**Background**
Rehabilitation clinics want people with paralysed legs to stand, walk, climb stairs and sit down again. They need a lower limb walking exoskeleton that drives the hips and knees, while the wearer balances on forearm crutches and a helper walks behind. A small firm builds it to order, fitted to each clinic or single wearer, about 60 a year.

**Goals**
- Carry a wearer of up to 100 kg. Fit 390 to 460 mm from hip to knee, 390 to 440 mm from knee to ankle, and hips up to 420 mm wide. One helper refits it without tools.
- Move each hip from 15° back to 90° forward, and each knee from straight to 105°, at 150°/s. Give 50 N m lasting and 110 N m at peak.
- Let the foot tilt 12° both ways, without the toes dragging in the swing.
- Walk for 2 hours on a charge at a mean draw of 150 W, from a 36 V supply.
- If power fails, keep a standing wearer up. The helper must then be able to sit him down with both hands free, at no more than 20°/s, even with a flat battery.

**Constraints**
- Mass 24.1 kg, crutches included.
- At most 110 mm outboard of the hips on each side, so that arms and crutches pass.
- The feet go inside the wearer's own shoes, size 44.
- The helper may pull 600 N fore and aft on each of two handles.
- Indoor, dry use.
- The maker is a machining and sheet-metal shop with a sewing bench. It can make one simple forming tool at most, and can't heat-treat welded aluminium.

---

**1. What the legs must bear**

Rising from a chair sets the peak. The wearer above the knees and the machine there weigh about 1,060 N. Two knees at 110 N m hold that up to 220 / 1,060 = 0.21 m behind the knees. Leaning forward and pushing on the crutches must do the rest. On stairs one knee lifts him alone, and reaches 110 / 1,060 = 0.10 m at most. How much the crutches must carry there has to be worked out, then tried.

For the frame I take the worst case: one leg carries everything, (100 + 28.0) × 9.81 = about 1,250 N, with no help from the wearer's bones.

**2. Fitting a drive into 110 mm beside the hip**

- *Motor on the joint's axis.* Reducer, motor, brake and encoder stack to 102 mm. With a 26 mm output lever that is 128 mm, so it loses.
- *Linear actuator.* Over 120° its leverage halves at both ends. A 45 mm crank would need 110 / 0.0225 = 4.9 kN at the seated end, where the load is highest.
- *Motor along the thigh, turning the joint through bevel gears.* The housing is 64 mm wide over its plates' main faces. This wins.

The reducer's 60 mm ring is wider than the 54 mm between the side plates, so it sits in 3.2 mm pockets in them. Over rail screws and clamp levers, each side takes 97 mm.

**3. Torque and speed**

All four joints use the same drive: a strain wave reducer of 80:1, then a 15/45 bevel pair, 240:1 in all.

| | Lasting | Peak |
|---|---|---|
| Reducer × 3 × 0.95 | 63 N m | 123 N m |
| Motor × 240 × 0.71 | 72 N m | 204 N m |
| Rating | 60 N m | 110 N m |

172°/s needs 6,880 rpm; the motor gives 7,200, but only unloaded: 36 / 0.048 = 750 rad/s.

At peak the teeth carry 110 / 0.0388 = 2.8 kN, and push the wheel outward with 980 N. A spacer leads this into the outer joint bearing, and a web ties the plates together. Two 6906 bearings, one in each plate, carry the output shaft. Three 3 mm dowels take the reducer's torque into the pinion, 43 / (3 × 0.0095) = 1.5 kN each.

An 8 mm hardened pin in the lever runs in a track of the inner plate and stops the joint. At the hip it sees 110 / 0.032 = 3.4 kN, or 68 MPa in shear and, as it stands out of the lever, about 430 in bending.

**4. A thigh that changes length**

With the shank at its longest, the foot's middle lies 128 mm inside the middle of the knee drive, so the worst case bends the thigh sideways with 1,250 × 0.128 = 160 N m. A single 64 × 4 mm rail would see 160,000 / 171 = 940 MPa, more than 7075 bears. Two rails, 71 mm apart and clamped as a pair, turn the moment into about 2.3 kN of push and pull.

Three cam levers clamp the outer rail. The upper one's stud runs through the housing and clamps the inner rail too. Travel is 370 to 490 mm.

**5. Bringing the feet under the body**

Straight shanks would set the ankles 470 mm apart. The lower bar therefore leans inward by 11°. It is 10 × 30 mm, and where it leaves its channel it sees up to 1,250 × 0.080 = 100 N m, about 260 MPa beside its slot. A thumb screw in holes 10 mm apart bears the length, and a cam lever takes up the play.

Driven ankles would add two drives at the worst place for mass. Springs only have to hold the toes up: 255 N at 26 mm gives 6.6 N m. Each presses through a plunger that seats in the fork, so the two don't work against each other.

The 5 mm stirrup leans in under the ankle and enters the shoe. At its 48 mm waist it sees 1,250 × 0.053 = 66 N m, or 330 MPa. It is 42CrMo4, hardened to 38 HRC. The foot plate is 3 mm spring steel.

**6. Pelvis, back and helper**

Side arms rise to the rear, 52° from upright, to a beam 129 mm above and 165 mm behind the hip axis, clear of the seat. Slides in the beam set the width.

The handle is a 30 × 4 mm tube of 6061, welded into two posts. At 600 N a grip loads it to about 71 MPa. Metal beside a weld yields near 105 MPa, which 890 N would reach; with a 3 mm wall 740 N would do so.

Behind the tube each post is 10 mm thick and 35 mm deep. It bears 600 × 0.237 = 142 N m there, or 70 MPa, even if the back plate doesn't help; 19 mm would see about 240. At the upper screw to the beam it sees 93 MPa, as the screw's hole is blind.

**7. Losing power without dropping the wearer**

A spring-applied brake on each motor holds 0.4 × 240 = 96 N m at the joint, and gear friction adds to that. To lower the wearer, the helper latches the stop button and turns a key that stays turned. Each driver then shorts its motor and lifts the brake. A reserve battery of 0.3 Ah feeds this for 0.3 / 0.6 = half an hour.

**8. Power and cables**

The main battery holds 36 × 10 = 360 Wh. Each leg has a 30 A fuse. Each housing carries its own driver board, on a bar that leads heat into the front cover. Looms are laid through slots with their plugs on. The cable that crosses the gap at mid-thigh slides in its grommets, and a U behind each motor takes up the change of length.

**9. Making 60 a year**

- Milled 7075: side plates, bulkheads, levers, side arms, shanks, forks, rails. Pocket corners suit ordinary cutters.
- Milled 6061: beam and posts. The handle's tube is bent, then welded into the posts. It must be bent as T4, not T6 as modelled: its outside stretches by 15 / 65 = 23 %.
- Turned: reducer and motor housings, shafts, caps, plungers.
- Laser-cut, and bent where needed: covers, battery tray, cuff shells, stirrups, back plate.
- Printed PA12: gear guards and knee shrouds, whose thin, hollow shapes would be slow to mill.
- Vacuum-formed ABS: the back cover, with 3° draft. It is the one forming tool.
- Cut and sewn: pads and webbing.
- Bought: motors, reducers, bevel pairs, brakes, encoders, bearings, batteries, switches, cam levers, buckles, crutches.

**10. Assembly and service**

1. Press the lever onto its shaft; add encoder ring, stop pin, guard and bevel wheel.
2. Build reducer and motor, and bolt both to the flange over the pinion's shim.
3. Set output, gear motor, end block and web into the inner plate. Close with the outer plate and the caps.
4. Lay in the looms and fit the rear cover. Plug in the driver while the front cover is held off, then screw that on.
5. Join hip and knee housings with the rails; fit levers, cuffs, shank and foot.
6. Build the back, bolt on the legs, plug in the looms, close the cover and clamp on the harness.
7. Zero the joints; try the stop and the brake release before anyone wears it.

For service, the front cover brings the driver out with it, and two M8 screws free each limb from its lever.

**11. Check against the brief**

| Target | Verdict |
|---|---|
| 100 kg wearer | Missed as it stands: the thigh's inner rail can slip. Once that is pinned, to be tested, the thigh's clamps above all. With all weight on the forefoot I estimate 550 MPa in the stirrup and 640 in the foot plate |
| Hip to knee 390–460 | Met: 370–490 |
| Knee to ankle 390–440 | Met: about 380–450 |
| Hips 420 | Met by the frame: 474 between screw heads. The soft corset is 372 wide inside and must spread; to be tested |
| Refit without tools | Met: cam levers and thumb screw |
| Hip and knee range | Met: −17 to 103° and 0 to 120° |
| 150°/s | Not shown under load: 628 rad/s at the motor takes 628 × 0.048 = 30 V before the winding's own drop, and ten cells sink to about that when nearly flat. The drop has to be worked out, and a faster winding ordered if the voltage falls short |
| 50 / 110 N m | Met by calculation: 60 / 110 rated. Gear life to be tested |
| Foot tilt 12°, toes up | Met: 15°; 6.6 N m carries 6.6 / (9.81 × 0.1) = 6.7 kg at 100 mm ahead of the ankle, more than foot and shoe weigh |
| 2 h at 150 W, 36 V | Met with a new battery: 360 / 150 = 2.4 h. Once it has aged to 80 % of its capacity, 1.9 h, so it must be replaced at 300 / 360 = 83 % |
| Stays up without power | Met when standing: at 96 N m a joint, two knees hold him up to 192 / 1,060 = 0.18 m behind them, and he stands nearer than that. Halfway down, crutches must help, and the drivers must short their motors as soon as power fails, so that a slipping brake lets him down slowly. How to feed that has to be worked out |
| Lowering at 20°/s | To be tested; I estimate 13°/s under 150 N m |
| Mass 24.1 kg | Missed: back 7.3, legs 2 × 9.8 and crutches 1.1 make about 28.0 kg, and I guess another 0.1 for the changes named here. I see no cheap cure: will the buyer take 28.5 kg? |
| 110 mm outboard | Met: 97 on hips 380 mm wide or more. Narrower hips leave a gap, and below about 350 mm it is missed. The buyer must say how narrow they come |
| Shoe size 44 | To be tested in the shoe; the plate is 274 mm long |
| Handles 600 N | To be tested: as welded, the tube bears 890 and the post alone 600 × 105 / 93 = 677. Ageing the frame would help, but the shop can't do it |
| Indoor, dry use | Met: sealed joint bearings and grommets, no more |

Three more weak spots remain, and I accept only the last. One lever's friction must hold the inner rail against the 2.3 kN and half the weight, 2.9 kN in all. With two rubbing faces at 0.15 that asks 2.9 / 0.3 = 9.7 kN of clamping, more than I expect of an M6 cam lever. The wearer's own leg must then carry part of the load, which a paralysed leg can't be relied on to do. So a pin that is pulled by hand must lock the inner rail in a row of holes; the length then goes in steps, and room beside the cuff has to be found. The hip's nose is open, and its lever comes near the cover's edge at full flexion. That can crush a finger, so a guard must close the nose through the whole swing; its shape has to be worked out. Another shoe size needs a new foot plate outline.

The model that follows doesn't have these changes yet. It can be released once they are made, the open sums are done, the tests in the table and the trial on stairs are passed and the buyer has accepted both the mass and the narrowest hips it suits.

design.py (build123d, millimetres) builds the pieces and their assembly, and ends with product, the parts list, where each made piece names the folder of its shop programs. Its other words: bodies: what moves as one, the first standing still; joins: how the copies of a body hold; joints: a tree, each at 0 in the pose drawn; stops: copies that meet at the end of a range; couples: gears, screws, belts and cables; followers: pushed along until they touch; springs: their two ends; cables: drawn only; order: each copy with the way it comes from, and how far; show: about six seconds of the product at work; beside: lies by the product; yearly: how many are made in a year; spec: the ratings, loads, sizes and flows of such a product; drives: what moves each axis; balances: it walks, flies, swims or balances; tolerances: datums, sizes and fits that matter, by piece. Part 1 of 5:

FILE: design.py
"""Lower limb walking exoskeleton: driven hips and knees, sprung ankles, harness and crutches."""

import functools
from math import acos, asin, atan2, cos, degrees, hypot, radians, sin, sqrt, tan

from build123d import *


# Skeleton. Sides: +1 is the wearer's left, -1 his right.
HIP_HALF, THIGH, SHANK, ANKLE_H = 240, 450, 420, 80
THIGH_MIN, THIGH_MAX = 370, 490
SHANK_SHORTER, SHANK_LONGER = 40, 30
PELVIS_IN, PELVIS_OUT = 10, 38
HIP_RANGE, KNEE_RANGE, ANKLE_SWING = (-17, 103), (0, 120), 15
HIP_POSE, KNEE_POSE = {1: 2, -1: 30}, {1: 2, -1: 35}
HIP_Z = THIGH * cos(radians(HIP_POSE[1])) + SHANK + ANKLE_H

# Drive housing: X along the joint's axis, Y to the rear, Z from the axis to the square end.
HOUSING_L, NOSE_R, FRONT_Y, REAR_Y, CREASE_Z = 184, 48, -53, 28, 8
PLATE_IN, PLATE_T, BOSS_H, BOSS_D, LAND_H = 27, 5, 5, 55, 1.5
PLATE_OUT, BOSS_IN = PLATE_IN + PLATE_T, PLATE_IN - BOSS_H
LAND_X = PLATE_OUT + LAND_H  # the raised faces round the joint's axis and under the rail
WAIST_Z = 50  # where the round end runs into the rear edge
POCKET, POCKET_DEEP, POCKET_Z, THRUST_RIB = (69, 68), 3.2, 100, 40  # the pocket takes the reducer's rim and the looms
JOINT_BEARING, BEARING_LIP, BEARING_SHIM = (30, 47, 9), 43, (37, 47, 0.5)  # 6906
BEARING_BORE, BEARING_OD, BEARING_W = JOINT_BEARING
BULKHEAD_T, END_T, FLANGE_Z, BACK_Y, BACK_R = 8, 10, 55, 50.5, 20
FLANGE_TOP, END_Z = FLANGE_Z + BULKHEAD_T, HOUSING_L - END_T
BULKHEAD_ZS = (FLANGE_Z + BULKHEAD_T / 2, END_Z + END_T / 2)
END_RECESS, END_RECESS_Y = (31, 74, 6), -7  # takes the motor's encoder and its lead
WEB_T, WEB_FROM, WEB_SCREW_Y, WEB_SCREW_ZS = 10, 21, -47.5, (27, 48)
PLATE_SCREW_YS, DOWEL_Y, PIN_PRESS = (-39, 14), -27, 0.02
PLATE_SCREWS = [(x, y, z) for y in PLATE_SCREW_YS for x, z in zip((PLATE_OUT, LAND_X), BULKHEAD_ZS)] + [(PLATE_OUT, WEB_SCREW_Y, z) for z in WEB_SCREW_ZS]
LOOM_HOLE, LOOM_SLOT, LEAD_HOLE, LOOM_HOLE_Y, LEAD_HOLE_Y, REAR_SCREW_X = 12, 8, 10, 40, -33.5, 9
SMALL_THREAD, PLATE_THREAD, SHIN_THREAD, POST_THREAD, SLIDE_THREAD = (3, 6), (4, 8.5), (5, 9.5), (5, 11), (8, 16)  # size and depth of blind threads
FRONT_T, REAR_T, HIP_FACET, NOSE_END = 2, 1.5, 14, 34
ROW_PITCH, END_SCREW_X = 22, 14
HIP_ROW = [BULKHEAD_ZS[0] + k * ROW_PITCH for k in range(-2, 4)]
KNEE_ROW = HIP_ROW[2:]
CREASE = degrees(acos(NOSE_R / hypot(FRONT_Y, CREASE_Z)) - atan2(CREASE_Z, -FRONT_Y))
FACET = sqrt(FRONT_Y**2 + CREASE_Z**2 - NOSE_R**2)

# Bevel pair and pinion shaft
MODULE, PINION_TEETH, WHEEL_TEETH, FACE_W, SHIFT, BACKLASH = 2, 15, 45, 13, 0.35, 0.16
CONE = MODULE / 2 * hypot(PINION_TEETH, WHEEL_TEETH)
BEVEL_RATIO = WHEEL_TEETH / PINION_TEETH
WHEEL_WEB, WHEEL_RECESS, WHEEL_PCD, WHEEL_BACK, WHEEL_STEP = 4.5, 60, 43, 20, 10
NEEDLE_BEARING, PINION_BEARING, PINION_SHIM, SPACER_RING = (25, 32, 12), (25, 42, 9), (40, 50, 1), 30  # HK2512, 6905, DIN 988
PINION_SHAFT, PINION_HOLLOW, SNOUT_D, SNOUT_Z, PINION_BEARING_Z = PINION_BEARING[0], 8, 40, 48, 66
NEEDLE_LIP, NEEDLE_Z, NEEDLE_PRESS = 28, SNOUT_Z + 1.2, 0.04  # the cup is pressed down on a lip; its seat is 32 R6, as light metal needs
SHAFT_CLIP, BORE_CLIP = (23.9, 1.3, 1.2), (44.5, 1.85, 1.75)  # groove, its width and the clip's thickness, DIN 471 and 472
BORE_CLIP_Z = PINION_BEARING_Z + PINION_BEARING[2]
GUARD_R, GUARD_WALL, GUARD_BORE, GUARD_WEB, GUARD_GAP, HOOD_R, HOOD_Z = 47.7, 1.4, 56, 1, 0.5, 14, 30.2
GUARD_OUT, BARB_Z, BARB_W, BARB_H = PLATE_IN - 0.3, 51.5, 2, 0.5

# Strain wave reducer of size 17, frameless motor 50 x 14, brake and encoder, along Z
REDUCER_RATIO, SPLINE_D, SPLINE_W, SPLINE_BORE, TIE_PCD, CUP_L, CUP_ROOM = 80, 60, 6.5, 43.2, 54, 21.4, 45
CUP_Z, CUP_BOSS, CUP_BOSS_T, CUP_BORE, CUP_PCD, WAVE_HUB, WAVE_L, WAVE_BORE = 78, 27.2, 3.6, 11, 18, 18.8, 11.1, 8
CUP_DOWEL, CUP_DOWEL_PCD = (3, 10), 19  # three dowels carry the torque to the pinion, 1.5 kN each at the reducer's peak
CUP_DOWEL_Z = CUP_Z + CUP_BOSS_T - 0.2 - CUP_DOWEL[1]
SPLINE_Z = CUP_Z + CUP_L
SPLINE_TOP = SPLINE_Z + SPLINE_W
CASE_D, CASE_FLATS, CASE_LIP, CASE_FLANGE, BARREL_D = 63, 53.5, 2.5, 6, 49.5
STATOR_D, STATOR_BORE, STACK_L, STACK_Z, WINDING, WINDING_L, HALL_T = 50, 35, 14, 122, (37.6, 46.8), 4, 2.5
ROTOR_D, ROTOR_BORE, ROTOR_L, ROTOR_Z = 33.8, 26, 18, 120
ROTOR_BEARING, ROTOR_BEARING_ZS, ROTOR_SHOULDER, ROTOR_LIP = (10, 19, 5), (112, 143), 12.5, 16.5  # 6800
SHIELD_Z, SHIELD_T, SHIELD_PCD, WAIST_ZS, LEAD_NOTCH = 144.5, 5, 56.5, (114.5, 136), (10, 6)
BRAKE_D, BRAKE_L, BRAKE_FLANGE, BRAKE_PCD, BRAKE_SHAFT, BRAKE_FLAT, ENCODER_D, ENCODER_L = 38, 22, (50, 3), 44, 6, 0.5, 22, 8
BRAKE_Z = SHIELD_Z + SHIELD_T
ENCODER_Z = BRAKE_Z + BRAKE_L
KEY_W, KEY_L, KEY_DEEP, KEY_Z = 2, 8, 1.2, 105.5  # DIN 6885


def on_circle(d, angles):
    return [(d / 2 * cos(radians(a)), d / 2 * sin(radians(a))) for a in angles]


TIE_BOLTS = on_circle(TIE_PCD, [side * 90 + a for side in (-1, 1) for a in (-45, -15, 15, 45)])  # eight of the spline's twelve holes
SHIELD_SCREWS, BRAKE_SCREWS = on_circle(SHIELD_PCD, (60, 120, 240, 300)), on_circle(BRAKE_PCD, (90, 210, 330))
CUP_SCREWS, CUP_DOWELS = on_circle(CUP_PCD, range(0, 360, 60)), on_circle(CUP_DOWEL_PCD, range(30, 360, 120))

# Output lever and shaft
LEVER_W, LEVER_X, HUB_R, LEVER_FRONT, LEVER_REAR, LEVER_L = 26, -5, 27, 25, 14, 94
LEVER_IN, LEVER_OUT = LEVER_X - LEVER_W / 2, LEVER_X + LEVER_W / 2
LIMB_W, LIMB_DEEP, TONGUE_T, TONGUE_FROM, TONGUE_TO, LAP_SCREWS, LAP_PLAY = 36, 38, 14, 52, 100, (61, 85), 0.06
SEAT_D, SHAFT_BORE, RING_BORE, RING_T, CAP_D, CAP_T, CAP_SPIGOTS = 32, 26, 40, 2.5, 34, 1.8, (4, 12)
WHEEL_SPACER_D, SHAFT_SHORT = 32.4, 0.5  # the spacer passes inside the wheel's screws; the shaft and its seat end short, so that the caps clamp all that sits on it
STOP_D, STOP_L, STOP_GAP, STOP_TRACK, STOP_SECTOR = 8, 24, 0.5, 9, 20  # a pin in the lever runs in a track of the inner plate, out of a finger's reach
STOP_PINS = {"hip": (32, 0), "knee": (40, -20)}  # radius, and angle from the lever's line
READER, READER_GAP, READER_ANGLE, READER_SCREWS = (22, 13, 8), 0.4, 36, 13
READER_R = HUB_R + READER_GAP + READER[1] / 2
READER_X = (READER[2] + RING_T) / 2 - LEVER_IN  # the face of the pad that centres the reader on its ring
ARM_ANGLE, ARM_L = 52, 210  # the side arm rises to the rear, from the vertical
LEVER_RANGE = {"hip": (ARM_ANGLE - HIP_RANGE[1], ARM_ANGLE - HIP_RANGE[0]), "knee": KNEE_RANGE}
SHROUD_R, SHROUD_END, SHROUD_WALL, SHROUD_WINDOW, SHROUD_FOOT, SHROUD_SCREWS = 47.2, -151, 2.5, -80, 3, (19, 28)
SHROUD_WAIST, SHROUD_WAIST_TO = 18.5, -118  # its width where it passes the reader, and the angle at which that ends

# Driver board on its bar behind the front cover
BAR_W, BAR_T, BAR_FROM, SINK_W, SINK_L, SINK_Z, PAD_GAP = 16, 6, 10, 38, 30, 132, 0.8
DRIVER_L, DRIVER_W, DRIVER_Z, BOARD_T, BOARD_R, BOARD_HOLE = 108, 49, 65, 1.6, 2, 3.2
DRIVER_HOLES = (4.5, DRIVER_L - 4.5)
DRIVER_PLUGS = {"supply": (15, 21), "bus": (43, -20.5), "link": (94, -17), "motor": (94, 14.5), "Hall": (56.4, -20.5), "brake": (86, 0), "motor encoder": (94, 0), "joint encoder": (13.8, -20.5)}

# Thigh length slide
RAIL_W, RAIL_T, RAIL_Y, RIB_FROM, RIB_H, RAIL_PLAY, RAIL_L, LOOP_BOW = 64, 4, -12.5, 105, 4.2, 0.15, 254, 14
STUDS = [(0, 168), (-16, 141), (16, 141)]  # across the rail, and from the joint's axis
SKEWER, SKEWER_L = (-2, BULKHEAD_ZS[1]), 80  # the upper lever's stud runs on through the end block, beside the encoder, and clamps the inner rail too
STUD_SLOT, BRACKET_T, BRACKET_W, BRACKET_ZS = 6.4, 5, 60, (128, 192)
CUFF_SPACER, SPACER_SLOT = (6.4, 10, 5), 10.8  # they hold the cuff's bracket clear of the inner rail
SHOE, SHOE_Z, SHOE_PLAY = (36, 12, 5), 180.5, 0.8

# Cuffs: half width, corner radius, the shell's thickness and how far it wraps at each end, the rivets' angle and the straps' lap beyond them, then the pad's, the shell's and the straps' heights from the knee
PLY_T, WEBBING_T, CUFF_STRAP_W, STRAP_GAP, SHELL_END = 5, 2, 38, 8, 5
THIGH_CUFF = {"half": 94, "corner": 70, "thick": 4, "lip": 28, "inner lip": 40, "rivets": 17, "lap": 2, "pad": (84, 219), "rear": (121, 219), "shell": (121, 215), "straps": (145, 191)}
SHIN_CUFF = {"half": 77, "corner": 52, "thick": 4, "lip": 10, "rivets": 5, "lap": 12, "pad": (-202, -64), "rear": (-202, -141), "shell": (-200, -144), "straps": (-168, -92)}  # 122 clear, for a calf of 380 round
RIVET_D, RIVET_HOLE, RIVET_PITCH, RIVET_WASHER = 4, 4.2, 19, (4.3, 12, 1)  # two rivets hold each strap to its shell
CUFF_BUCKLE, HARNESS_BUCKLE, BUCKLE_H, BUCKLE_BAR, BAR_INSET = 58, 48, 8, 4, 9  # lengths; a strap turns round the bar of a ladder lock at either end
LOOP, TAIL_TURN, TAIL_TIP = (BUCKLE_BAR / 2, -180), 50, 12
SHIN_POST_X, SHIN_POSTS, SHIN_POST_H = -39, (-100, -167), 20  # the upper one is bolted through the shank from outside
SLEEVE_NUT, SLEEVE_HEAD, SLEEVE_THREAD, SLEEVE_HOLE = (8, 15), (17, 2), 12, 8.2  # that bolt's nut lies flat inside the cuff

# Shank: the lower bar leans inward from a point under the knee
LEAN, LEAN_FROM = 11, 65
BAR_SECTION, CHANNEL_WALL, CHANNEL_FROM, CHANNEL_TO, CLAMP_AT, LOWER_BAR_FROM = (10, 30), 7, 42, 222, 200, 84
INDEX_AT, INDEX_HOLE, INDEX_STEP = 121, 6.2, 10  # a thumb screw through a row of holes bears the length
INDEX_XS = [INDEX_AT + k for k in range(-SHANK_LONGER, SHANK_SHORTER + 1, INDEX_STEP)]
ANKLE_ALONG = (SHANK - LEAN_FROM) / cos(radians(LEAN))
SHANK_RIDGE = [(LIMB_W / 2, -124), (6, -153), (-14, -192)]
TICK_W, TICK_DEEP, TICK_XS = 1, 0.3, [x + CHANNEL_TO - INDEX_AT for x in INDEX_XS]

# Ankle and foot
FORK_T, FORK_W, FORK_BELOW, FORK_ABOVE, ANKLE_OUT = 22, 76, 14, 92, 5  # the ankle lies this far outside the lower bar's line
LOWER_BAR_END, FORK_SCREWS = 32, (52, 78)  # up the bar from the ankle
PIN_D, BUSH_D, STIRRUP_T, STIRRUP_R, SHOULDER_W, SHOULDER_H, SHOULDER_BLEND, STIRRUP_HEAD = 10, 13, 5, 10, 54, 6, 15, 11
STIRRUP_DROP, STIRRUP_LEAN, STIRRUP_WAIST, STIRRUP_W = 18, 20, 48, 60  # under the fork it leans in to the insole's edge, so that it goes into a shoe
STOP_LAND, ANKLE_PAD_T = 11, 3  # beyond each shoulder a land slopes so that it lies flat on the fork's roof
FORK_SLOT = STIRRUP_T + 0.3
FORK_ROOF = SHOULDER_W / 2 * sin(radians(ANKLE_SWING)) + SHOULDER_H * cos(radians(ANKLE_SWING))
# Each spring rests on a plunger that seats in the fork, so that neither works against the other: 6.6 N m hold the foot level, and 11.4 at the stop
SPRING_Y, SPRING_D, SPRING_WIRE, SPRING_COILS, SPRING_L, SPRING_FREE = 26, 16, 3, 14, 62, 71.5
PLUNGER_D, PLUNGER_SEAT, PLUNGER_HEAD = 8, 18, 3
PLUG_D, PLUG_PITCH, PLUG_L, PLUG_CHAMFER, PLUG_SLOT, PLUG_THREAD = 18, 1.5, 9, 1, (3, 2.5), 13  # a turn of the plug adds 1 N m
SPRING_Z = PLUNGER_SEAT + PLUNGER_HEAD
SOLE_T, LINER_T, FOOT_X, TREAD_L, TREAD_R = 3, 2, -53, 47, 9
TREAD = [(8, STIRRUP_W / 2), (12, 58), (37, 58), (TREAD_L, 20)]  # from the bend, and along the foot: its tongues back the foot plate
FOOT_SCREWS = [(FOOT_X - 8, 14), (FOOT_X - 7, 44), (FOOT_X + 6, 44)]  # under the heel, where the plate is bent least
INSOLE = [(0, 68), (25, 56), (34, 20), (36, -40), (44, -110), (36, -168), (10, -202), (-16, -206), (-38, -180), (-47, -125), (-35, -65), (-30, -10), (-32, 30), (-23, 57)]

# Pelvis and back, from the middle of the hip axis; places on the back plate are as seen from behind
BEAM_Y, BEAM_Z = ARM_L * sin(radians(ARM_ANGLE)), ARM_L * cos(radians(ARM_ANGLE))
ARM_WEB, ARM_HEAD_R, ARM_GROOVE, ARM_POCKET_AT, CLIP_AT, CLIP_REACH = 6, 29, 5, 148, 109, 12
SLIDE_T, SLIDE_H, SLIDE_L, SLIDE_SCREWS, SLIDE_PLAY, PELVIS_LEVER_X = 16, 44, 180, 26, 0.2, 70
SLIDE_END, GROOVE_W, GROOVE_L = HIP_HALF + LEVER_X - LIMB_W / 2 + ARM_GROOVE, SLIDE_T + 0.1, 2 * ARM_HEAD_R + 16
BEAM_L, BEAM_H, BEAM_WEB, BEAM_SCREW_X, BEAM_SCREW_Z = 320, 64, 6, 45, 27
BACK_T, BACK_W, BACK_FROM, BACK_TO = 2, 280, 70, 484
PLATE_REAR = BEAM_Y - SLIDE_T / 2 - SLIDE_PLAY
PLATE_FRONT, BEAM_REAR = PLATE_REAR - BACK_T, BEAM_Y + SLIDE_T / 2 + BEAM_WEB
POST_X, POST_T, POST_DEEP, POST_TOP, POST_SCREWS = 131, 10, 36, 470, (215, 335, 455)
POST_NECK, POST_WINDOW = 65, (18, 275, 20, 96)  # its depth behind the handle; the window's place and size
HANDLE_D, HANDLE_WALL, HANDLE_Z, HANDLE_R, HANDLE_HALF = 30, 4, 182, 65, 159
HANDLE_RISE, HANDLE_BACK, HANDLE_KINK, HANDLE_UP, HANDLE_END, GRIP_L = 82, 14, 25, 94, 122, 110
KEYPAD, KEYPAD_AT = (36, 64, 16), 52  # on the right handle, under the helper's thumb
COVER_W, COVER_H, COVER_DEEP, COVER_Z, COVER_RIM, COVER_R, COVER_DRAFT, COVER_SHEET, COVER_T = 214, 250, 86, 339, 14, 24, 3, 5, 2.7
COVER_SCREWS = [(x * (COVER_W + COVER_RIM + 2) / 2, COVER_Z + z) for x in (-1, 1) for z in (-85, 0, 85)]
STOP_AT, MAIN_AT, CHARGE_AT, RELEASE_AT, GROMMET_HOLE, GROMMET_X, GROMMET_Y = (-45, 410), (25, 425), (25, 385), (68, 405), 16, 70, 40
SOUND_HOLES = [(x, 404 + 7 * k) for x in (-82, -75) for k in range(-2, 3)]  # over the buzzer
KEY_LUG, KEY_DEPTH = 11.4, 45  # the key switch's lug against turning, and its depth behind the panel
PANEL_HOLES = [(STOP_AT, 22.3), (MAIN_AT, 16.2), (CHARGE_AT, 16.2), ((RELEASE_AT[0], RELEASE_AT[1] + KEY_LUG), 3.2), (RELEASE_AT, 22.3), *[(at, 4) for at in SOUND_HOLES]]
BATTERY, BATTERY_Z, TRAY_T, TRAY_W, TRAY_FOOT, CUSHION_T = (150, 70, 95), 288, 1.5, 80, 18, 3  # 10S4P of 18650 cells
RESERVE, RESERVE_OUT, TAPE_T = (42, 16, 66), 4, 1  # lifts the brakes when the battery is flat or has tripped; taped under the tray between its nuts
RESERVE_Z = BATTERY_Z - (BATTERY[2] + 1 + RESERVE[1]) / 2 - TRAY_T - TAPE_T
STOP_FOOT, STOP_RISE, STOP_WIDE, STOP_HOLES = 14, 16, 40, (5, 24)  # angles at the battery's ends
STOP_TOE = BATTERY[0] / 2 + 0.05 + 2 * TRAY_T + STOP_FOOT
STOP_SCREWS = [(x * (STOP_TOE - STOP_HOLES[0]), BATTERY_Z + z * STOP_HOLES[1] / 2) for x in (-1, 1) for z in (-1, 1)]
TRAY_SCREWS = [(x * 28, BATTERY_Z + z * (BATTERY[2] / 2 + 14)) for x in (-1, 1) for z in (-1, 1)]
POWER_BOARD, POWER_AT, CONTROL_BOARD, CONTROL_AT, BOARD_EDGE, STANDOFF_H = (100, 84), (42, 404), (76, 84), (-54, 404), 4.5, 10
POWER_PLUGS = {"battery": (0, -33), "left leg": (-31, -33), "right leg": (31, -33), "stop": (-43, 24), "main": (-14, 36), "charger": (18, 36), "release": (36, 22), "reserve": (44, 9), "link": (-43, 2)}
CONTROL_PLUGS = {"link": (31, 0), "left leg": (-18, -36), "right leg": (18, -36), "keypad": (31, -24)}

# Harness
QUILT_T, HARNESS_W = 2 * PLY_T, 25  # every pad is a padded outer ply, quilted to a lining
CORSET_HALF, CORSET_R, WING_Y, WING_R, WING_TURN, WING_TIP = 196, 65, -35, 55, 50, 16
CORSET_FROM, CORSET_WING_TOP, CORSET_TOP = 55, 232, 300
CORSET_SCREWS = [(x, z) for x in (-80, 80) for z in (84, 228)]
BACK_PAD, BACK_PAD_Z = (250, 420), 280
SPACER_D, SPACER_L, CLAMP_W, CLAMP_T, HEAD_ROOM, CLINCH_HOLE, STANDOFF_D = 10, 8, 30, 2, 12, 6.4, 4.2
SHOULDER_AT, SHOULDER_SLOPE, SHOULDER_R, CHEST_Y, SHOULDER_BACK, SHOULDER_FRONT = (117, 580), 16, 95, -95, 80, 105
SHOULDER_SCREWS = [(22, -12), (22, 18)]  # in the flat pad
SHOULDER_EDGES = [(-26, 36), (-32, 32), (-42, 38), (-40, 42), (22, 90), (110, 146)]  # inner and outer edge where each stretch begins
CHEST_Z, CHEST_HALF, CHEST_BUCKLE_X, SLIDER_X, TAIL_X, TAIL_L, TAIL_SWING = 416, 168, 62, -52, -76, 140, 14
BELLY_H, BELLY_Z, BELLY_R, BELLY_TURN, BELLY_END, BELLY_MID = 190, 59, 147, 15, 46, 44
BAND_L, BAND_YS, SLIDER = 82, (-40, 38), (14, 33, 12)  # the webbing runs on across the belly pad; the chest strap's slider
BELLY_STRAP_ZS, BELLY_STRAP_DROP, BELLY_STRAP_SPAN = (198, 120), 92, 80
BUCKLE_AT, TAB_L, STRAP_TAIL = 23, 28, 110  # a buckle's middle on its strap's last stretch, the tab that carries its other half, and the webbing to spare

# Crutches: where the grip meets the tube, where the tip stands, and the length as set
CRUTCH_UPPER, CRUTCH_LEG, STEM_L, STEM_BACK, CRUTCH_GRIP = 560, 520, 205, 25, 115
CRUTCHES = [((348, -130), (570, -170), 955), ((-352, -130), (-447, -205), 900)]

# ISO metric screws: pitch, clearance hole, key, cap head diameter, button head diameter
PITCH = {3: 0.5, 4: 0.7, 5: 0.8, 6: 1, 8: 1.25}
CLEARANCE = {3: 3.4, 4: 4.5, 5: 5.5, 6: 6.6, 8: 9}
KEY = {3: 2.5, 4: 3, 5: 4, 6: 5, 8: 6}
CAP_HEAD = {3: 5.5, 4: 7, 5: 8.5, 6: 10, 8: 13}
BUTTON_HEAD = {3: 5.7, 4: 7.6, 5: 9.5, 6: 10.5, 8: 14}
LEAD_IN = 0.5
BASE = (Align.CENTER, Align.CENTER, Align.MIN)


# ---------------------------------------------------------------- features that many pieces share


def facing(origin, normal, x_dir=None):
    """A place whose z points along normal."""
    return Plane(origin=origin, x_dir=x_dir, z_dir=normal).location


def tapped(d, deep):
    """A blind thread with its deeper core hole."""
    Hole(d / 2, deep)
    Hole((d - PITCH[d]) / 2, deep + 2.5 * PITCH[d])


def countersunk(d, deep):
    """A hole for an ISO 10642 screw."""
    CounterSinkHole(CLEARANCE[d] / 2, 1.12 * d, deep, 90)


def corners(sketch, *points):
    """The sketch's vertices nearest to these points."""
    return [min(sketch.vertices(), key=lambda v: hypot(v.X - x, v.Y - y)) for x, y in points]


def section(*points):
    """Half the section of a round piece, as (radius, height)."""
    with BuildSketch(Plane.XZ) as half:
        Polygon(*points, align=None)
    return half.sketch


def k_factor(radius, thick):
    return 0.38 if radius <= thick else 0.43 if radius <= 3 * thick else 0.5


def allowance(radius, angle, thick):
    """The length of a bend in the flat."""
    return radians(abs(angle)) * (radius + k_factor(radius, thick) * thick)


def skew_of(step):
    return step[2] if isinstance(step, tuple) and step[2:] else 0


def marks(path, thick):
    """Where each stretch of a path begins in the flat, and where the last ends. A stretch is a length, or (inner radius, angle); in webbing a third number sets the bend askew."""
    out = [0]
    for step in path:
        out.append(out[-1] + (allowance(*step[:2], thick) / cos(radians(skew_of(step))) if isinstance(step, tuple) else step))
    return out


def round_bend(radius, angle, thick, skew=0):
    """The move from the start of a bend to its end."""
    centre, aside = thick + radius if angle > 0 else -radius, allowance(radius, angle, thick) * tan(radians(skew))
    return Rot(0, 0, skew) * Pos(0, -aside, centre) * Rot(0, -angle, 0) * Pos(0, 0, -centre) * Rot(0, 0, -skew)


def along(path, thick):
    """The underside's place at the start of each stretch, and at the end."""
    out = [Location()]
    for step in path:
        out.append(out[-1] * (round_bend(*step[:2], thick, skew_of(step)) if isinstance(step, tuple) else Pos(step, 0, 0)))
    return out


def lined(path):
    """The path of the ply that lies inside another."""
    return [(step[0] - PLY_T, step[1]) if isinstance(step, tuple) else step for step in path]


def bend_axis(bend, thick):
    return Axis((0, 0, thick + bend[0]), (0, -1, 0)) if bend[1] > 0 else Axis((0, 0, -bend[0]), (0, 1, 0))


def formed(blank, path, thick):
    """A flat blank, bent across its x along a path."""
    xs, parts, face = marks(path, thick), [], blank.face()
    for step, start, x0, x1 in zip(path, along(path, thick), xs, xs[1:]):
        if not isinstance(step, tuple):
            strip = face & Face.make_rect(x1 - x0, 2000).moved(Pos((x0 + x1) / 2, 0))
            parts += [Solid.extrude(f, (0, 0, thick)).moved(start * Pos(-x0, 0, 0)) for f in strip.faces()]
            continue
        spans, rings = [], []
        for k in range(7):
            x = min(max(x0 + (x1 - x0) * k / 6, x0 + 1e-6), x1 - 1e-6)
            ys = [v.Y for v in (Face(face.outer_wire()) & Edge.make_line((x, -1000), (x, 1000))).vertices()]
            spans.append((round(min(ys), 4), round(max(ys), 4)))
            ring = Wire.make_polygon([(0, min(ys), 0), (0, max(ys), 0), (0, max(ys), thick), (0, min(ys), thick)])
            rings.append(ring.moved(round_bend(step[0], step[1] * k / 6, thick)))
        bend = Solid.revolve(Face(rings[0]), abs(step[1]), bend_axis(step, thick)) if len(set(spans)) == 1 else Solid.make_loft(rings)
        for hole in face.inner_wires():
            at = hole.bounding_box().center()
            if x0 < at.X < x1:
                bend -= round_bend(step[0], step[1] * (at.X - x0) / (x1 - x0), thick) * Pos(0, at.Y, -thick) * Solid.make_cylinder(hole.bounding_box().size.Y / 2, 3 * thick)
        parts.append(bend.moved(start))
    return parts[0].fuse(*parts[1:], tol=1e-4).clean()


def webbing(path):
    """A straight length of harness webbing, laid along a path."""
    edge = lambda step, x=0, z=0: [(x - y * tan(radians(skew_of(step))), y, z) for y in (-HARNESS_W / 2, HARNESS_W / 2)]
    parts = []
    for before, step, after, start in zip([0, *path], path, [*path[1:], 0], along(path, WEBBING_T)):
        if not isinstance(step, tuple):
            part = Solid.extrude(Face(Wire.make_polygon(edge(after, step) + edge(before)[::-1])), (0, 0, WEBBING_T))
        else:
            ring = Wire.make_polygon(edge(step) + edge(step, z=WEBBING_T)[::-1])
            rings = [ring.moved(round_bend(step[0], step[1] * k / 8, WEBBING_T, skew_of(step))) for k in range(9)]
            part = Solid.make_loft(rings) if skew_of(step) else Solid.revolve(Face(ring), abs(step[1]), bend_axis(step, WEBBING_T))
        parts.append(part.moved(start))
    with BuildPart() as strap:
        add(parts[0].fuse(*parts[1:], tol=1e-4).clean())
    return strap.part


def doubled(bend):
    """Where a strap bends toward the body, its tail bends round it."""
    return bend[0] + WEBBING_T + BUCKLE_BAR, -bend[1], -skew_of(bend)


# ---------------------------------------------------------------- drive housing


def round_joint(radius, angle):
    """(y, z) of a point at an angle from straight down toward the rear."""
    return radius * sin(radians(angle)), -radius * cos(radians(angle))


def sector(radius, start, end):
    with BuildSketch() as fan:
        with BuildLine():
            CenterArc((0, 0), radius, start - 90, end - start)
            Polyline(round_joint(radius, start), (0, 0), round_joint(radius, end))
        make_face()
    return fan.sketch


def stop_tracks():
    """The ends of one stop a hip, those of the other a knee."""
    with BuildSketch() as tracks:
        for joint, (radius, angle) in STOP_PINS.items():
            (low, high), short = LEVER_RANGE[joint], degrees((STOP_TRACK - STOP_D) / 2 / radius)
            with BuildLine(mode=Mode.PRIVATE):
                middle = CenterArc((0, 0), radius, angle + low + short - 90, high - low - 2 * short)
            SlotArc(middle, STOP_TRACK)
    return tracks.sketch


def plate_outline():
    rear = atan2(WAIST_Z, REAR_Y) - acos(NOSE_R / hypot(REAR_Y, WAIST_Z))
    front_end = (-NOSE_R * cos(radians(CREASE)), -NOSE_R * sin(radians(CREASE)))
    rear_end = (NOSE_R * cos(rear), NOSE_R * sin(rear))
    with BuildSketch() as outline:
        with BuildLine():
            Polyline(front_end, (FRONT_Y, CREASE_Z), (FRONT_Y, HOUSING_L), (REAR_Y, HOUSING_L), (REAR_Y, WAIST_Z), rear_end)
            ThreePointArc(rear_end, (0, -NOSE_R), front_end)
        make_face()
        fillet(corners(outline, (REAR_Y, WAIST_Z)), 7)
        fillet(corners(outline, (FRONT_Y, CREASE_Z)), FRONT_T)
    return outline.sketch


def reader_place():
    """In the plane of the inner plate, x along the encoder's ring."""
    return Rot(0, 0, READER_ANGLE) * Pos(0, READER_R)


def plate_boss(inner):
    """Round the bearing's seat, with a sector for the stop pin's tracks or with a rib that leads the wheel's thrust to the flange."""
    with BuildSketch() as boss:
        if inner:
            ends = [angle + end for joint, (_, angle) in STOP_PINS.items() for end in LEVER_RANGE[joint]]
            add(sector(NOSE_R, min(ends) - STOP_SECTOR, max(ends) + STOP_SECTOR))
        else:
            Rectangle(THRUST_RIB, FLANGE_Z - 1.5, align=(Align.CENTER, Align.MIN))
        Circle(BOSS_D / 2)
        fillet([v for v in boss.vertices() if abs(hypot(v.X, v.Y) - BOSS_D / 2) < 1e-4 and abs(v.Y) > 1e-4], 6.5)
        if inner:
            add(stop_tracks(), mode=Mode.SUBTRACT)
            with Locations(reader_place()):  # a flat lets the reader come close to its ring
                Rectangle(READER[0], READER[1] + READER_GAP, mode=Mode.SUBTRACT)
    return boss.sketch


def reader_pad():
    """Runs out from the bearing's boss.."""
    with BuildSketch() as pad:
        with Locations(reader_place() * Pos(0, READER[1] / 2)):
            RectangleRounded(READER[0], READER_R, 2, align=(Align.CENTER, Align.MAX))
        Circle(BOSS_D / 2)
        fillet([v for v in pad.vertices() if abs(hypot(v.X, v.Y) - BOSS_D / 2) < 1e-4 and v.Y > 1e-4], 6.5)
    return pad.sketch


@functools.cache
def side_plate(inner):
    """A side plate that lies at +X. The inner one has the stops, and carries the encoder's reader."""
    with BuildPart() as plate:
        with BuildSketch(Plane.YZ.offset(PLATE_IN)):
            add(plate_outline())
        extrude(amount=PLATE_T)
        with BuildSketch(Plane.YZ.offset(PLATE_OUT)):
            Circle(BOSS_D / 2)
            with Locations((RAIL_Y, (RIB_FROM + HOUSING_L) / 2)):
                Rectangle(REAR_Y - FRONT_Y, HOUSING_L - RIB_FROM)
        extrude(amount=LAND_H)
        with BuildSketch(Plane.YZ.offset(LAND_X)):  # ribs that guide the rail
            with Locations((RAIL_Y, (RIB_FROM + HOUSING_L) / 2)):
                Rectangle(REAR_Y - FRONT_Y, HOUSING_L - RIB_FROM)
                Rectangle(RAIL_W + RAIL_PLAY, HOUSING_L, mode=Mode.SUBTRACT)
        extrude(amount=RIB_H)
        with BuildSketch(Plane.YZ.offset(BOSS_IN)):
            add(plate_boss(inner))
        extrude(amount=BOSS_H)
        if inner:
            with BuildSketch(Plane.YZ.offset(READER_X)):
                add(reader_pad())
            extrude(amount=PLATE_IN - READER_X)
        with BuildSketch(Plane.YZ.offset(PLATE_IN)):
            with Locations((RAIL_Y, POCKET_Z)):
                RectangleRounded(*POCKET, 8)
        extrude(amount=POCKET_DEEP, mode=Mode.SUBTRACT)
        with Locations(facing((BOSS_IN, 0, 0), (-1, 0, 0))):
            CounterSinkHole(BEARING_OD / 2, BEARING_OD / 2 + LEAD_IN, BEARING_W + BEARING_SHIM[2], 90)
            Hole(BEARING_LIP / 2)
        with Locations(*[facing(at, (1, 0, 0)) for at in PLATE_SCREWS]):
            countersunk(4, PLATE_T + LAND_H)
        with Locations(Plane.YZ.offset(PLATE_OUT)):
            if inner:
                with Locations(*[reader_place() * Pos(x * READER_SCREWS / 2, 0) for x in (-1, 1)]):
                    Hole(1.5)
            with Locations(*[(DOWEL_Y, z) for z in BULKHEAD_ZS]):
                Hole((4 - PIN_PRESS) / 2)
            with Locations(*[(RAIL_Y + y, z) for y, z in STUDS]):
                Hole(3)
            with Locations((RAIL_Y + SKEWER[0], SKEWER[1])):
                Hole(CLEARANCE[6] / 2)
    return plate.part


def make_outer_plate_a():
    return side_plate(False)


def make_outer_plate_b():
    return mirror(side_plate(False), Plane.YZ)


def make_inner_plate_a():
    return mirror(side_plate(True), Plane.YZ)


def make_inner_plate_b():
    return side_plate(True)


def bulkhead_outline():
    """A loom is laid into its hole through the slot, plugs and all, and the rear cover then shuts the slot."""
    half, step = PLATE_OUT - REAR_T, REAR_Y + 4
    with BuildSketch() as outline:
        with Locations((0, (FRONT_Y + BACK_Y) / 2)):
            Rectangle(2 * half, BACK_Y - FRONT_Y)
        fillet(outline.vertices().group_by(Axis.Y)[-1], BACK_R)
        with Locations(*[(side * (PLATE_IN + 10), step - 50) for side in (-1, 1)]):
            RectangleRounded(20, 100, 3.5, mode=Mode.SUBTRACT)
        with Locations((0, LOOM_HOLE_Y)):
            Circle(LOOM_HOLE / 2, mode=Mode.SUBTRACT)
            Rectangle(LOOM_SLOT, BACK_Y, align=(Align.CENTER, Align.MIN), mode=Mode.SUBTRACT)
    return outline.sketch


def bulkhead_holes(z):
    """Threads and dowel holes for both side plates, and the rear cover's threads."""
    for side in (-1, 1):
        with Locations(*[facing((side * PLATE_IN, y, z), (side, 0, 0)) for y in PLATE_SCREW_YS]):
            tapped(*PLATE_THREAD)
        with Locations(facing((side * PLATE_IN, DOWEL_Y, z), (side, 0, 0))):
            Hole(2, 7.5)
        with Locations(facing((side * REAR_SCREW_X, BACK_Y, z), (0, 1, 0))):
            tapped(*SMALL_THREAD)


def bar_notch():
    """The driver bar passes here."""
    with BuildSketch() as notch:
        with Locations((0, FRONT_Y)):
            RectangleRounded(BAR_W + 9, 2 * BAR_T, 4.5)
    return notch.sketch


def make_motor_flange():
    with BuildPart() as flange:
        with BuildSketch(Plane.XY.offset(FLANGE_Z)):
            add(bulkhead_outline())
            add(bar_notch(), mode=Mode.SUBTRACT)
        extrude(amount=BULKHEAD_T)
        with Locations((0, 0, FLANGE_TOP)):
            CounterSinkHole(SNOUT_D / 2, SNOUT_D / 2 + LEAD_IN, BULKHEAD_T, 90)
            with Locations(*TIE_BOLTS):
                Hole(CLEARANCE[3] / 2)
            with Locations((0, LEAD_HOLE_Y)):
                Hole(LEAD_HOLE / 2)
        bulkhead_holes(BULKHEAD_ZS[0])
        with Locations(facing((0, FRONT_Y + BAR_T, BULKHEAD_ZS[0]), (0, -1, 0))):
            tapped(*SMALL_THREAD)
    return flange.part


def make_end_block():
    with BuildPart() as block:
        with BuildSketch(Plane.XY.offset(END_Z)):
            add(bulkhead_outline())
        extrude(amount=END_T)
        with BuildSketch(Plane.XY.offset(END_Z)):
            with Locations((0, END_RECESS_Y)):
                RectangleRounded(*END_RECESS[:2], 6)
        extrude(amount=END_RECESS[2], mode=Mode.SUBTRACT)
        bulkhead_holes(BULKHEAD_ZS[1])
        with Locations(facing((0, RAIL_Y + SKEWER[0], SKEWER[1]), (1, 0, 0))):
            Hole(CLEARANCE[6] / 2)
        with Locations(*[facing((side * END_SCREW_X, FRONT_Y, BULKHEAD_ZS[1]), (0, -1, 0)) for side in (-1, 1)]):
            tapped(*SMALL_THREAD)
    return block.part


def make_nose_web():
    """Ties the side plates together beside the joint's bearings, so that the wheel's thrust doesn't spread them.."""
    with BuildPart() as web:
        with BuildSketch(Plane.XY.offset(WEB_FROM)):
            with Locations((0, FRONT_Y + WEB_T / 2)):
                Rectangle(2 * PLATE_IN, WEB_T)
            add(bar_notch(), mode=Mode.SUBTRACT)
        extrude(amount=FLANGE_Z - 1 - WEB_FROM)
        with Locations(*[facing((side * PLATE_IN, WEB_SCREW_Y, z), (side, 0, 0)) for side in (-1, 1) for z in WEB_SCREW_ZS]):
            tapped(*PLATE_THREAD)
    return web.part


CREASE_CUT = FRONT_T * tan(radians(CREASE / 2))
FRONT_PATH = {
    "hip": [HOUSING_L - CREASE_Z - CREASE_CUT, (FRONT_T, CREASE), HIP_FACET],
    "knee": [HOUSING_L - CREASE_Z - CREASE_CUT, (FRONT_T, CREASE), FACET - CREASE_CUT, (NOSE_R, 90 - CREASE - NOSE_END)],
}
REAR_PATH = [BACK_Y - BACK_R - REAR_Y - 0.3, (BACK_R, 90), 2 * (PLATE_OUT - REAR_T - BACK_R), (BACK_R, 90), BACK_Y - BACK_R - REAR_Y - 0.3]


def front_cover_blank(joint):
    with BuildSketch() as blank:
        Rectangle(marks(FRONT_PATH[joint], FRONT_T)[-1], 2 * PLATE_OUT, align=(Align.MIN, Align.CENTER))
        with Locations(*[(HOUSING_L - z, 0) for z in (HIP_ROW if joint == "hip" else KNEE_ROW)], *[(END_T / 2, side * END_SCREW_X) for side in (-1, 1)]):
            Circle(CLEARANCE[3] / 2, mode=Mode.SUBTRACT)
    return blank.sketch


def make_hip_cover():
    with BuildPart() as cover:
        add(formed(front_cover_blank("hip"), FRONT_PATH["hip"], FRONT_T))
    return cover.part


def make_knee_cover():
    with BuildPart() as cover:
        add(formed(front_cover_blank("knee"), FRONT_PATH["knee"], FRONT_T))
    return cover.part


def rear_cover_blank():
    length = marks(REAR_PATH, REAR_T)[-1]
    with BuildSketch() as blank:
        with Locations((0, FLANGE_Z)):
            Rectangle(length, HOUSING_L - FLANGE_Z, align=Align.MIN)
        with Locations(*[(length / 2 + x * REAR_SCREW_X, z) for z in BULKHEAD_ZS for x in (-1, 1)]):
            Circle(CLEARANCE[3] / 2, mode=Mode.SUBTRACT)
    return blank.sketch


def make_rear_cover():
    with BuildPart() as cover:
        add(formed(rear_cover_blank(), REAR_PATH, REAR_T))
    return cover.part


def bush_section(seat, shaft, length):
    """A bush 0.04 over its seat; its bore closes by nearly as much when it is pressed in."""
    r, bore = seat / 2 + 0.02, shaft / 2 + 0.025
    return [(bore, length), (r - 0.3, length), (r, length - 0.3), (r, 0), (bore, 0)]


def make_gear_guard():
    """A pan round the wheel, which the outer plate closes, and a hood round the pinion, which snaps onto the reducer housing's snout. It keeps fingers out and grease in.."""
    near, bore, flare, end = LEVER_OUT + GUARD_GAP, SNOUT_D / 2 + 0.2, SNOUT_Z - 3, FLANGE_Z - GUARD_GAP
    barb = [(bore, BARB_Z + 0.2), (bore - BARB_H - 0.1, BARB_Z + 0.2), (bore - BARB_H - 0.1, BARB_Z + 0.7), (bore, BARB_Z + BARB_W - 0.2)]
    with BuildPart() as guard:
        with BuildSketch(Plane.YZ.offset(near)):
            Circle(GUARD_R)
        extrude(amount=GUARD_OUT - near)
        revolve(section((0, HOOD_Z - GUARD_WALL), (HOOD_R + 0.9, HOOD_Z - GUARD_WALL), (bore + GUARD_WALL, flare - 0.3), (bore + GUARD_WALL, end), (0, end)), Axis.Z)
        revolve(section((0, HOOD_Z), (HOOD_R, HOOD_Z), (bore, flare), *barb, (bore, end), (0, end)), Axis.Z, mode=Mode.SUBTRACT)
        with Locations(Plane.YZ.offset(GUARD_OUT)):
            Hole(GUARD_R - GUARD_WALL, GUARD_OUT - near - GUARD_WEB)
            Hole(GUARD_BORE / 2, GUARD_OUT - near)
        with Locations((0, 0, SNOUT_Z + LEAD_IN)):  # slits let the barb spring
            with PolarLocations(bore, 6, 30):
                Box(4 * GUARD_WALL, 1, FLANGE_Z - SNOUT_Z, align=BASE, mode=Mode.SUBTRACT)
        with Locations((BOSS_IN - 0.3, 0, 0)):  # the outer plate's rib passes here
            Box(BOSS_H + 1, THRUST_RIB + 0.6, FLANGE_Z, align=(Align.MIN, Align.CENTER, Align.MIN), mode=Mode.SUBTRACT)
    return guard.part


def make_driver_bar():
    """Ties the front cover down and carries the driver's heat into it."""
    lands = [DRIVER_Z + x for x in DRIVER_HOLES]
    with BuildPart() as bar:
        with BuildSketch() as outline:
            with Locations((BAR_FROM, 0)):
                Rectangle(END_Z - 1 - BAR_FROM, BAR_W, align=(Align.MIN, Align.CENTER))
            with Locations((SINK_Z, 0)):
                RectangleRounded(SINK_L, SINK_W, 3)
            fillet(corners(outline, *[(SINK_Z + x * SINK_L / 2, y * BAR_W / 2) for x in (-1, 1) for y in (-1, 1)]), 4)
        extrude(amount=BAR_T)
        with BuildSketch(Plane.XY.offset(BAR_T)):
            with Locations((sum(lands) / 2, 0)):
                Rectangle(lands[1] - lands[0] - 7, SINK_W + 2)
        extrude(amount=-PAD_GAP, mode=Mode.SUBTRACT)
        with Locations(*[(z, 0) for z in HIP_ROW + lands if z != BULKHEAD_ZS[0]]):
            Hole(1.5)
        with Locations((BULKHEAD_ZS[0], 0)):
            Hole(CLEARANCE[3] / 2)
    return bar.part


def make_thermal_pad():
    with BuildPart() as pad:
        with BuildSketch():
            RectangleRounded(SINK_L, SINK_W, 3)
        extrude(amount=1)
    return pad.part


def make_driver_board():
    with BuildPart() as board:
        with BuildSketch():
            with Locations((DRIVER_L / 2, 0)):
                RectangleRounded(DRIVER_L, DRIVER_W, BOARD_R)
        extrude(amount=BOARD_T)
        with Locations(*[(x, 0) for x in DRIVER_HOLES]):
            Hole(BOARD_HOLE / 2)
    return board.part


# ---------------------------------------------------------------- joint output


def make_output_lever():
    with BuildPart() as lever:
        with BuildSketch(Plane.YZ) as outline:
            Circle(HUB_R)
            Polygon((-LEVER_FRONT, 0), (-LEVER_FRONT, -LEVER_L), (-TONGUE_T / 2, -LEVER_L), (-TONGUE_T / 2, 6 - TONGUE_FROM), (LEVER_REAR, 6 - TONGUE_FROM), (LEVER_REAR, 0), align=None)
            fillet(corners(outline, (-LEVER_FRONT, -11), (LEVER_REAR, -24)), 8)
            fillet(corners(outline, (-TONGUE_T / 2, 6 - TONGUE_FROM)), 5.5)
            fillet(corners(outline, (-LEVER_FRONT, -LEVER_L), (LEVER_REAR, -TONGUE_FROM)), 3)
        extrude(amount=LEVER_W / 2, both=True)
        for side in (-1, 1):
            with Locations(facing((side * LEVER_W / 2, 0, 0), (side, 0, 0))):
                CounterSinkHole(SEAT_D / 2, SEAT_D / 2 + LEAD_IN, LEVER_W, 90)
        with Locations(Plane.YZ):
            with PolarLocations(WHEEL_PCD / 2, 6):
                Hole(3)
        with Locations(*[facing((0, -LEVER_FRONT, -z), (0, -1, 0)) for z in LAP_SCREWS]):
            Hole(CLEARANCE[8] / 2)
        with Locations(*[facing((0, *round_joint(*pin)), (1, 0, 0)) for pin in STOP_PINS.values()]):
            Hole((STOP_D - PIN_PRESS) / 2)
        with Locations(*[facing((0, -LEVER_FRONT, -z), (0, -1, 0)) for z in SHROUD_SCREWS]):
            tapped(*SMALL_THREAD)
    return lever.part

def make_knee_shroud():
    """Turns with the lever and slides under the knee cover, so that the knee's nose is shut at every angle."""
    with BuildPart() as shroud:
        with BuildSketch(Plane.YZ):
            add(sector(SHROUD_R, SHROUD_END, 0))
            Circle(HUB_R + GUARD_GAP, mode=Mode.SUBTRACT)
            Rectangle(2 * LEVER_FRONT, LEVER_L, align=(Align.CENTER, Align.MAX), mode=Mode.SUBTRACT)
        extrude(amount=LEVER_W / 2 - GUARD_GAP, both=True)
        with BuildSketch(Plane.YZ) as window:
            add(sector(SHROUD_R - SHROUD_WALL, SHROUD_END + 5, SHROUD_WINDOW))
            Circle(HUB_R + GUARD_GAP + SHROUD_WALL, mode=Mode.SUBTRACT)
            fillet(corners(window, *[round_joint(r, a) for r in (HUB_R, SHROUD_R) for a in (SHROUD_END, SHROUD_WINDOW)]), 3)
        extrude(amount=LEVER_W, both=True, mode=Mode.SUBTRACT)
        for side in (-1, 1):  # inside its rim both faces clear the encoder's reader, so that it fits either knee
            with BuildSketch(Plane.YZ.offset(side * SHROUD_WAIST / 2)):
                add(sector(SHROUD_R - SHROUD_WALL, SHROUD_END, SHROUD_WAIST_TO))
            extrude(amount=side * LEVER_W, mode=Mode.SUBTRACT)
        with Locations(*[facing((0, -NOSE_R, -z), (0, -1, 0)) for z in SHROUD_SCREWS]):
            CounterBoreHole(CLEARANCE[3] / 2, CAP_HEAD[3] / 2 + 0.5, NOSE_R - LEVER_FRONT - SHROUD_FOOT)
    return shroud.part


def lap_pocket():
    """Seen from the front. The lever lies in it, so that its walls, and not friction, bear the limb's sideways moment."""
    with BuildSketch(Plane.XZ) as pocket:
        with Locations((0, -TONGUE_TO)):
            RectangleRounded(LEVER_W + LAP_PLAY, TONGUE_TO - TONGUE_FROM + 12, 5.5, align=(Align.CENTER, Align.MIN))
    return pocket.sketch


def lap_seat():
    """A limb's end: a pocket on each face, so that it fits either side, and the threads for the lever's screws."""
    for side in (-1, 1):
        extrude(Pos(0, side * TONGUE_T / 2, 0) * lap_pocket(), LIMB_DEEP, (0, side, 0), mode=Mode.SUBTRACT)
    with Locations(*[facing((0, 0, -z), (0, -1, 0)) for z in LAP_SCREWS]):
        Hole(4)


def output_shaft_section():
    """Journals for bearings 6906, of which the outer one pilots the wheel too, a press seat for the lever and a flange for the encoder ring."""
    end, step, journal, bore, c = BOSS_IN + BEARING_W - SHAFT_SHORT, LEVER_OUT - SHAFT_SHORT, BEARING_BORE / 2, SHAFT_BORE / 2, LEAD_IN
    press, flange, shoulder = SEAT_D / 2 + 0.025, RING_BORE / 2 - 0.025, CAP_D / 2
    return [(bore + c, end), (journal - c, end), (journal, end - c), (journal, step), (press - 0.2, step), (press, step - 1), (press, LEVER_IN), (flange, LEVER_IN),
            (flange, LEVER_IN - RING_T), (shoulder, LEVER_IN - RING_T), (shoulder, -BOSS_IN), (journal, -BOSS_IN), (journal, c - end), (journal - c, -end), (bore + c, -end), (bore, c - end), (bore, end - c)]


def make_output_shaft():
    with BuildPart() as shaft:
        revolve(section(*output_shaft_section()), Axis.Z)
    return shaft.part


def make_wheel_spacer():
    """Between the wheel and the outer bearing's inner ring, which takes the wheel's thrust.."""
    return washer(BEARING_BORE + 0.1, WHEEL_SPACER_D, BOSS_IN - LEVER_OUT - WHEEL_WEB)


def cap_section(spigot):
    r = SHAFT_BORE / 2 - 0.05
    return [(0, CAP_T), (CAP_D / 2 - LEAD_IN, CAP_T), (CAP_D / 2, CAP_T - LEAD_IN), (CAP_D / 2, 0), (r, 0), (r, LEAD_IN - spigot), (r - LEAD_IN, -spigot), (0, -spigot)]


def make_outer_cap():
    with BuildPart() as cap:
        revolve(section(*cap_section(CAP_SPIGOTS[0])), Axis.Z)
        with Locations((0, 0, CAP_T)):
            countersunk(6, 8)
    return cap.part


def make_inner_cap():
    with BuildPart() as cap:
        revolve(section(*cap_section(CAP_SPIGOTS[1])), Axis.Z)
        Hole(3)
    return cap.part


# ---------------------------------------------------------------- reducer and motor


def reducer_housing_section():
    """Outside from the snout's end, then inside back to it: the spline's pilot, room for the cup, the seats of bearings 6905 and HK2512."""
    snout, barrel, case, needle, ball = SNOUT_D / 2 - 0.01, BARREL_D / 2, CASE_D / 2, (NEEDLE_BEARING[1] - NEEDLE_PRESS) / 2, PINION_BEARING[1] / 2
    seat, flange, lip, c = FLANGE_TOP + PINION_SHIM[2], SPLINE_Z - CASE_FLANGE, SPLINE_Z + CASE_LIP, LEAD_IN
    outside = [(snout - c, SNOUT_Z), (snout, SNOUT_Z + c), (snout, seat), (barrel, seat), (barrel, flange), (case, flange), (case, lip)]
    inside = [(SPLINE_D / 2 + 0.3, lip), (SPLINE_D / 2, lip - 0.3), (SPLINE_D / 2, SPLINE_Z), (CUP_ROOM / 2, SPLINE_Z), (CUP_ROOM / 2, CUP_Z + 2), (ball, CUP_Z + 0.5), (ball, PINION_BEARING_Z),
              (ball - 2.5, PINION_BEARING_Z), (ball - 2.5, PINION_BEARING_Z - 3), (needle + c, PINION_BEARING_Z - 3), (needle, PINION_BEARING_Z - 4.5), (needle, NEEDLE_Z), (NEEDLE_LIP / 2, NEEDLE_Z), (NEEDLE_LIP / 2, SNOUT_Z)]
    return outside, inside


def ring_groove(d, outer, z, wide):
    revolve(section((d / 2, z), (outer / 2, z), (outer / 2, z + wide), (d / 2, z + wide)), Axis.Z, mode=Mode.SUBTRACT)


def case_flats():
    """The round cases pass between the side plates."""
    Box(CASE_FLATS, 2 * CASE_D, 2 * HOUSING_L, mode=Mode.INTERSECT)


def make_reducer_housing():
    outside, inside = reducer_housing_section()
    with BuildPart() as housing:
        revolve(section(*outside, *inside), Axis.Z)
        ring_groove(PINION_BEARING[1] - 1, BORE_CLIP[0], BORE_CLIP_Z, BORE_CLIP[1])
        ring_groove(SNOUT_D - 2 * BARB_H, SNOUT_D + 1, BARB_Z, BARB_W)
        case_flats()
        with Locations(*[(x, y, SPLINE_Z) for x, y in TIE_BOLTS]):
            Hole(CLEARANCE[3] / 2, CASE_FLANGE)
    return housing.part


def motor_housing_section():
    """Outside, then inside from the shield's end: the stator's seat, the front bearing's, and the spline's pilot."""
    case, waist, stator, coils, bearing, c = CASE_D / 2, CASE_FLATS / 2 - 0.25, STATOR_D / 2 + 0.025, WINDING[1] / 2 + 0.4, ROTOR_BEARING[1] / 2, LEAD_IN
    lip, seat, wall = SPLINE_TOP - CASE_LIP, ROTOR_BEARING_ZS[0], STACK_Z - WINDING_L - 0.5
    outside = [(case, lip), (case, WAIST_ZS[0]), (waist, WAIST_ZS[0]), (waist, WAIST_ZS[1]), (case, WAIST_ZS[1]), (case, SHIELD_Z)]
    rear = [(stator + 0.3, SHIELD_Z), (stator, SHIELD_Z - 0.3), (stator, STACK_Z), (coils, STACK_Z), (coils, wall), (bearing + c, wall), (bearing, wall - c), (bearing, seat), (ROTOR_LIP / 2, seat), (ROTOR_LIP / 2, seat - 1)]
    front = [(CUP_ROOM / 2, seat - 1), (CUP_ROOM / 2, SPLINE_TOP), (SPLINE_D / 2, SPLINE_TOP), (SPLINE_D / 2, lip + 0.3), (SPLINE_D / 2 + 0.3, lip)]
    return outside, rear, front


def make_motor_housing():
    outside, rear, front = motor_housing_section()
    with BuildPart() as housing:
        revolve(section(*outside, *rear, *front), Axis.Z)
        case_flats()
        with Locations((0, -STATOR_D / 2, SHIELD_Z)):  # the leads leave here
            Box(LEAD_NOTCH[0], CASE_D - STATOR_D + 2, 2 * LEAD_NOTCH[1], mode=Mode.SUBTRACT)
        with Locations(*[facing((x, y, SPLINE_TOP), (0, 0, -1)) for x, y in TIE_BOLTS], *[Pos(x, y, SHIELD_Z) for x, y in SHIELD_SCREWS]):
            tapped(*SMALL_THREAD)
    return housing.part


def make_motor_shield():
    """The rear bearing finds its place in the seat, and retaining compound then holds it there."""
    with BuildPart() as shield:
        with Locations((0, 0, SHIELD_Z)):
            Cylinder(CASE_D / 2, SHIELD_T, align=BASE)
        with Locations((0, 0, ROTOR_BEARING_ZS[1])):
            Cylinder(STATOR_D / 2, SHIELD_T, align=BASE)
        case_flats()
        with Locations(facing((0, 0, ROTOR_BEARING_ZS[1]), (0, 0, -1))):
            CounterSinkHole(ROTOR_BEARING[1] / 2 + 0.015, ROTOR_BEARING[1] / 2 + 0.3, ROTOR_BEARING[2] + 0.2, 90)
            Hole(ROTOR_LIP / 2)
        with Locations((0, 0, BRAKE_Z)):
            with Locations(*SHIELD_SCREWS):
                Hole(CLEARANCE[3] / 2)
            with Locations(*BRAKE_SCREWS):
                Hole(1.5)
    return shield.part


def rotor_shaft_section():
    """From the encoder's end: the brake's seat, the rear journal, the rotor's seat and collar, the front journal and the wave generator's seat."""
    tail, journal, shoulder, seat, hub, c = BRAKE_SHAFT / 2 - 0.01, ROTOR_BEARING[0] / 2, ROTOR_SHOULDER / 2, ROTOR_BORE / 2 - 0.015, WAVE_BORE / 2 - 0.01, 0.3
    end, rear, front, top, nose = ENCODER_Z + ENCODER_L - 2, ROTOR_BEARING_ZS[1], ROTOR_BEARING_ZS[0] + ROTOR_BEARING[2], ROTOR_Z + ROTOR_L, SPLINE_Z + 0.2
    return [(0, end), (tail - c, end), (tail, end - c), (tail, BRAKE_Z - c), (journal - c, BRAKE_Z - c), (journal, BRAKE_Z - 2 * c), (journal, rear), (shoulder, rear), (shoulder, top), (seat - c, top), (seat, top - c),
            (seat, ROTOR_Z), (seat + 1, ROTOR_Z), (seat + 1, ROTOR_Z - 1.5), (shoulder, ROTOR_Z - 1.5), (shoulder, front), (journal, front), (journal, SPLINE_Z + WAVE_L), (hub, SPLINE_Z + WAVE_L), (hub, nose + c), (hub - c, nose), (0, nose)]


def key_outline():
    with BuildSketch(Plane.YZ.offset(WAVE_BORE / 2 - KEY_DEEP)) as outline:
        with Locations((0, KEY_Z)):
            SlotOverall(KEY_L, KEY_W, rotation=90)
    return outline.sketch


def make_rotor_shaft():
    with BuildPart() as shaft:
        revolve(section(*rotor_shaft_section()), Axis.Z)
        extrude(key_outline(), KEY_W, mode=Mode.SUBTRACT)
        with Locations((BRAKE_SHAFT / 2 - BRAKE_FLAT, 0, BRAKE_Z + 3)):  # a flat drives the brake's hub
            Box(BRAKE_SHAFT, BRAKE_SHAFT, 2 * BRAKE_L, align=(Align.MIN, Align.CENTER, Align.MIN), mode=Mode.SUBTRACT)
        with Locations(facing((0, 0, SPLINE_Z + 0.2), (0, 0, -1))):
            tapped(*SMALL_THREAD)
    return shaft.part


def make_pinion_spacer():
    """Between the bearing's inner ring and the flexspline, which seats on the shaft's end."""
    return washer(PINION_SHAFT + 0.1, SPACER_RING, CUP_Z - BORE_CLIP_Z - 0.05)


# ---------------------------------------------------------------- bought parts of the drive


def bearing_ring(size, outer):
    """One ring of a ball bearing of (bore, outside, width)."""
    bore, od, wide = size
    depth = (od - bore) / 2
    with BuildPart() as ring:
        with BuildSketch(Plane.XZ) as race:
            with Locations((od / 2 - 0.16 * depth if outer else bore / 2 + 0.16 * depth, wide / 2)):
                Rectangle(0.32 * depth, wide)
            chamfer(race.vertices(), 0.3)
            with Locations(((bore + od) / 4, wide / 2)):
                Circle(depth / 4 + 0.06, mode=Mode.SUBTRACT)
        revolve(axis=Axis.Z)
    return ring.part
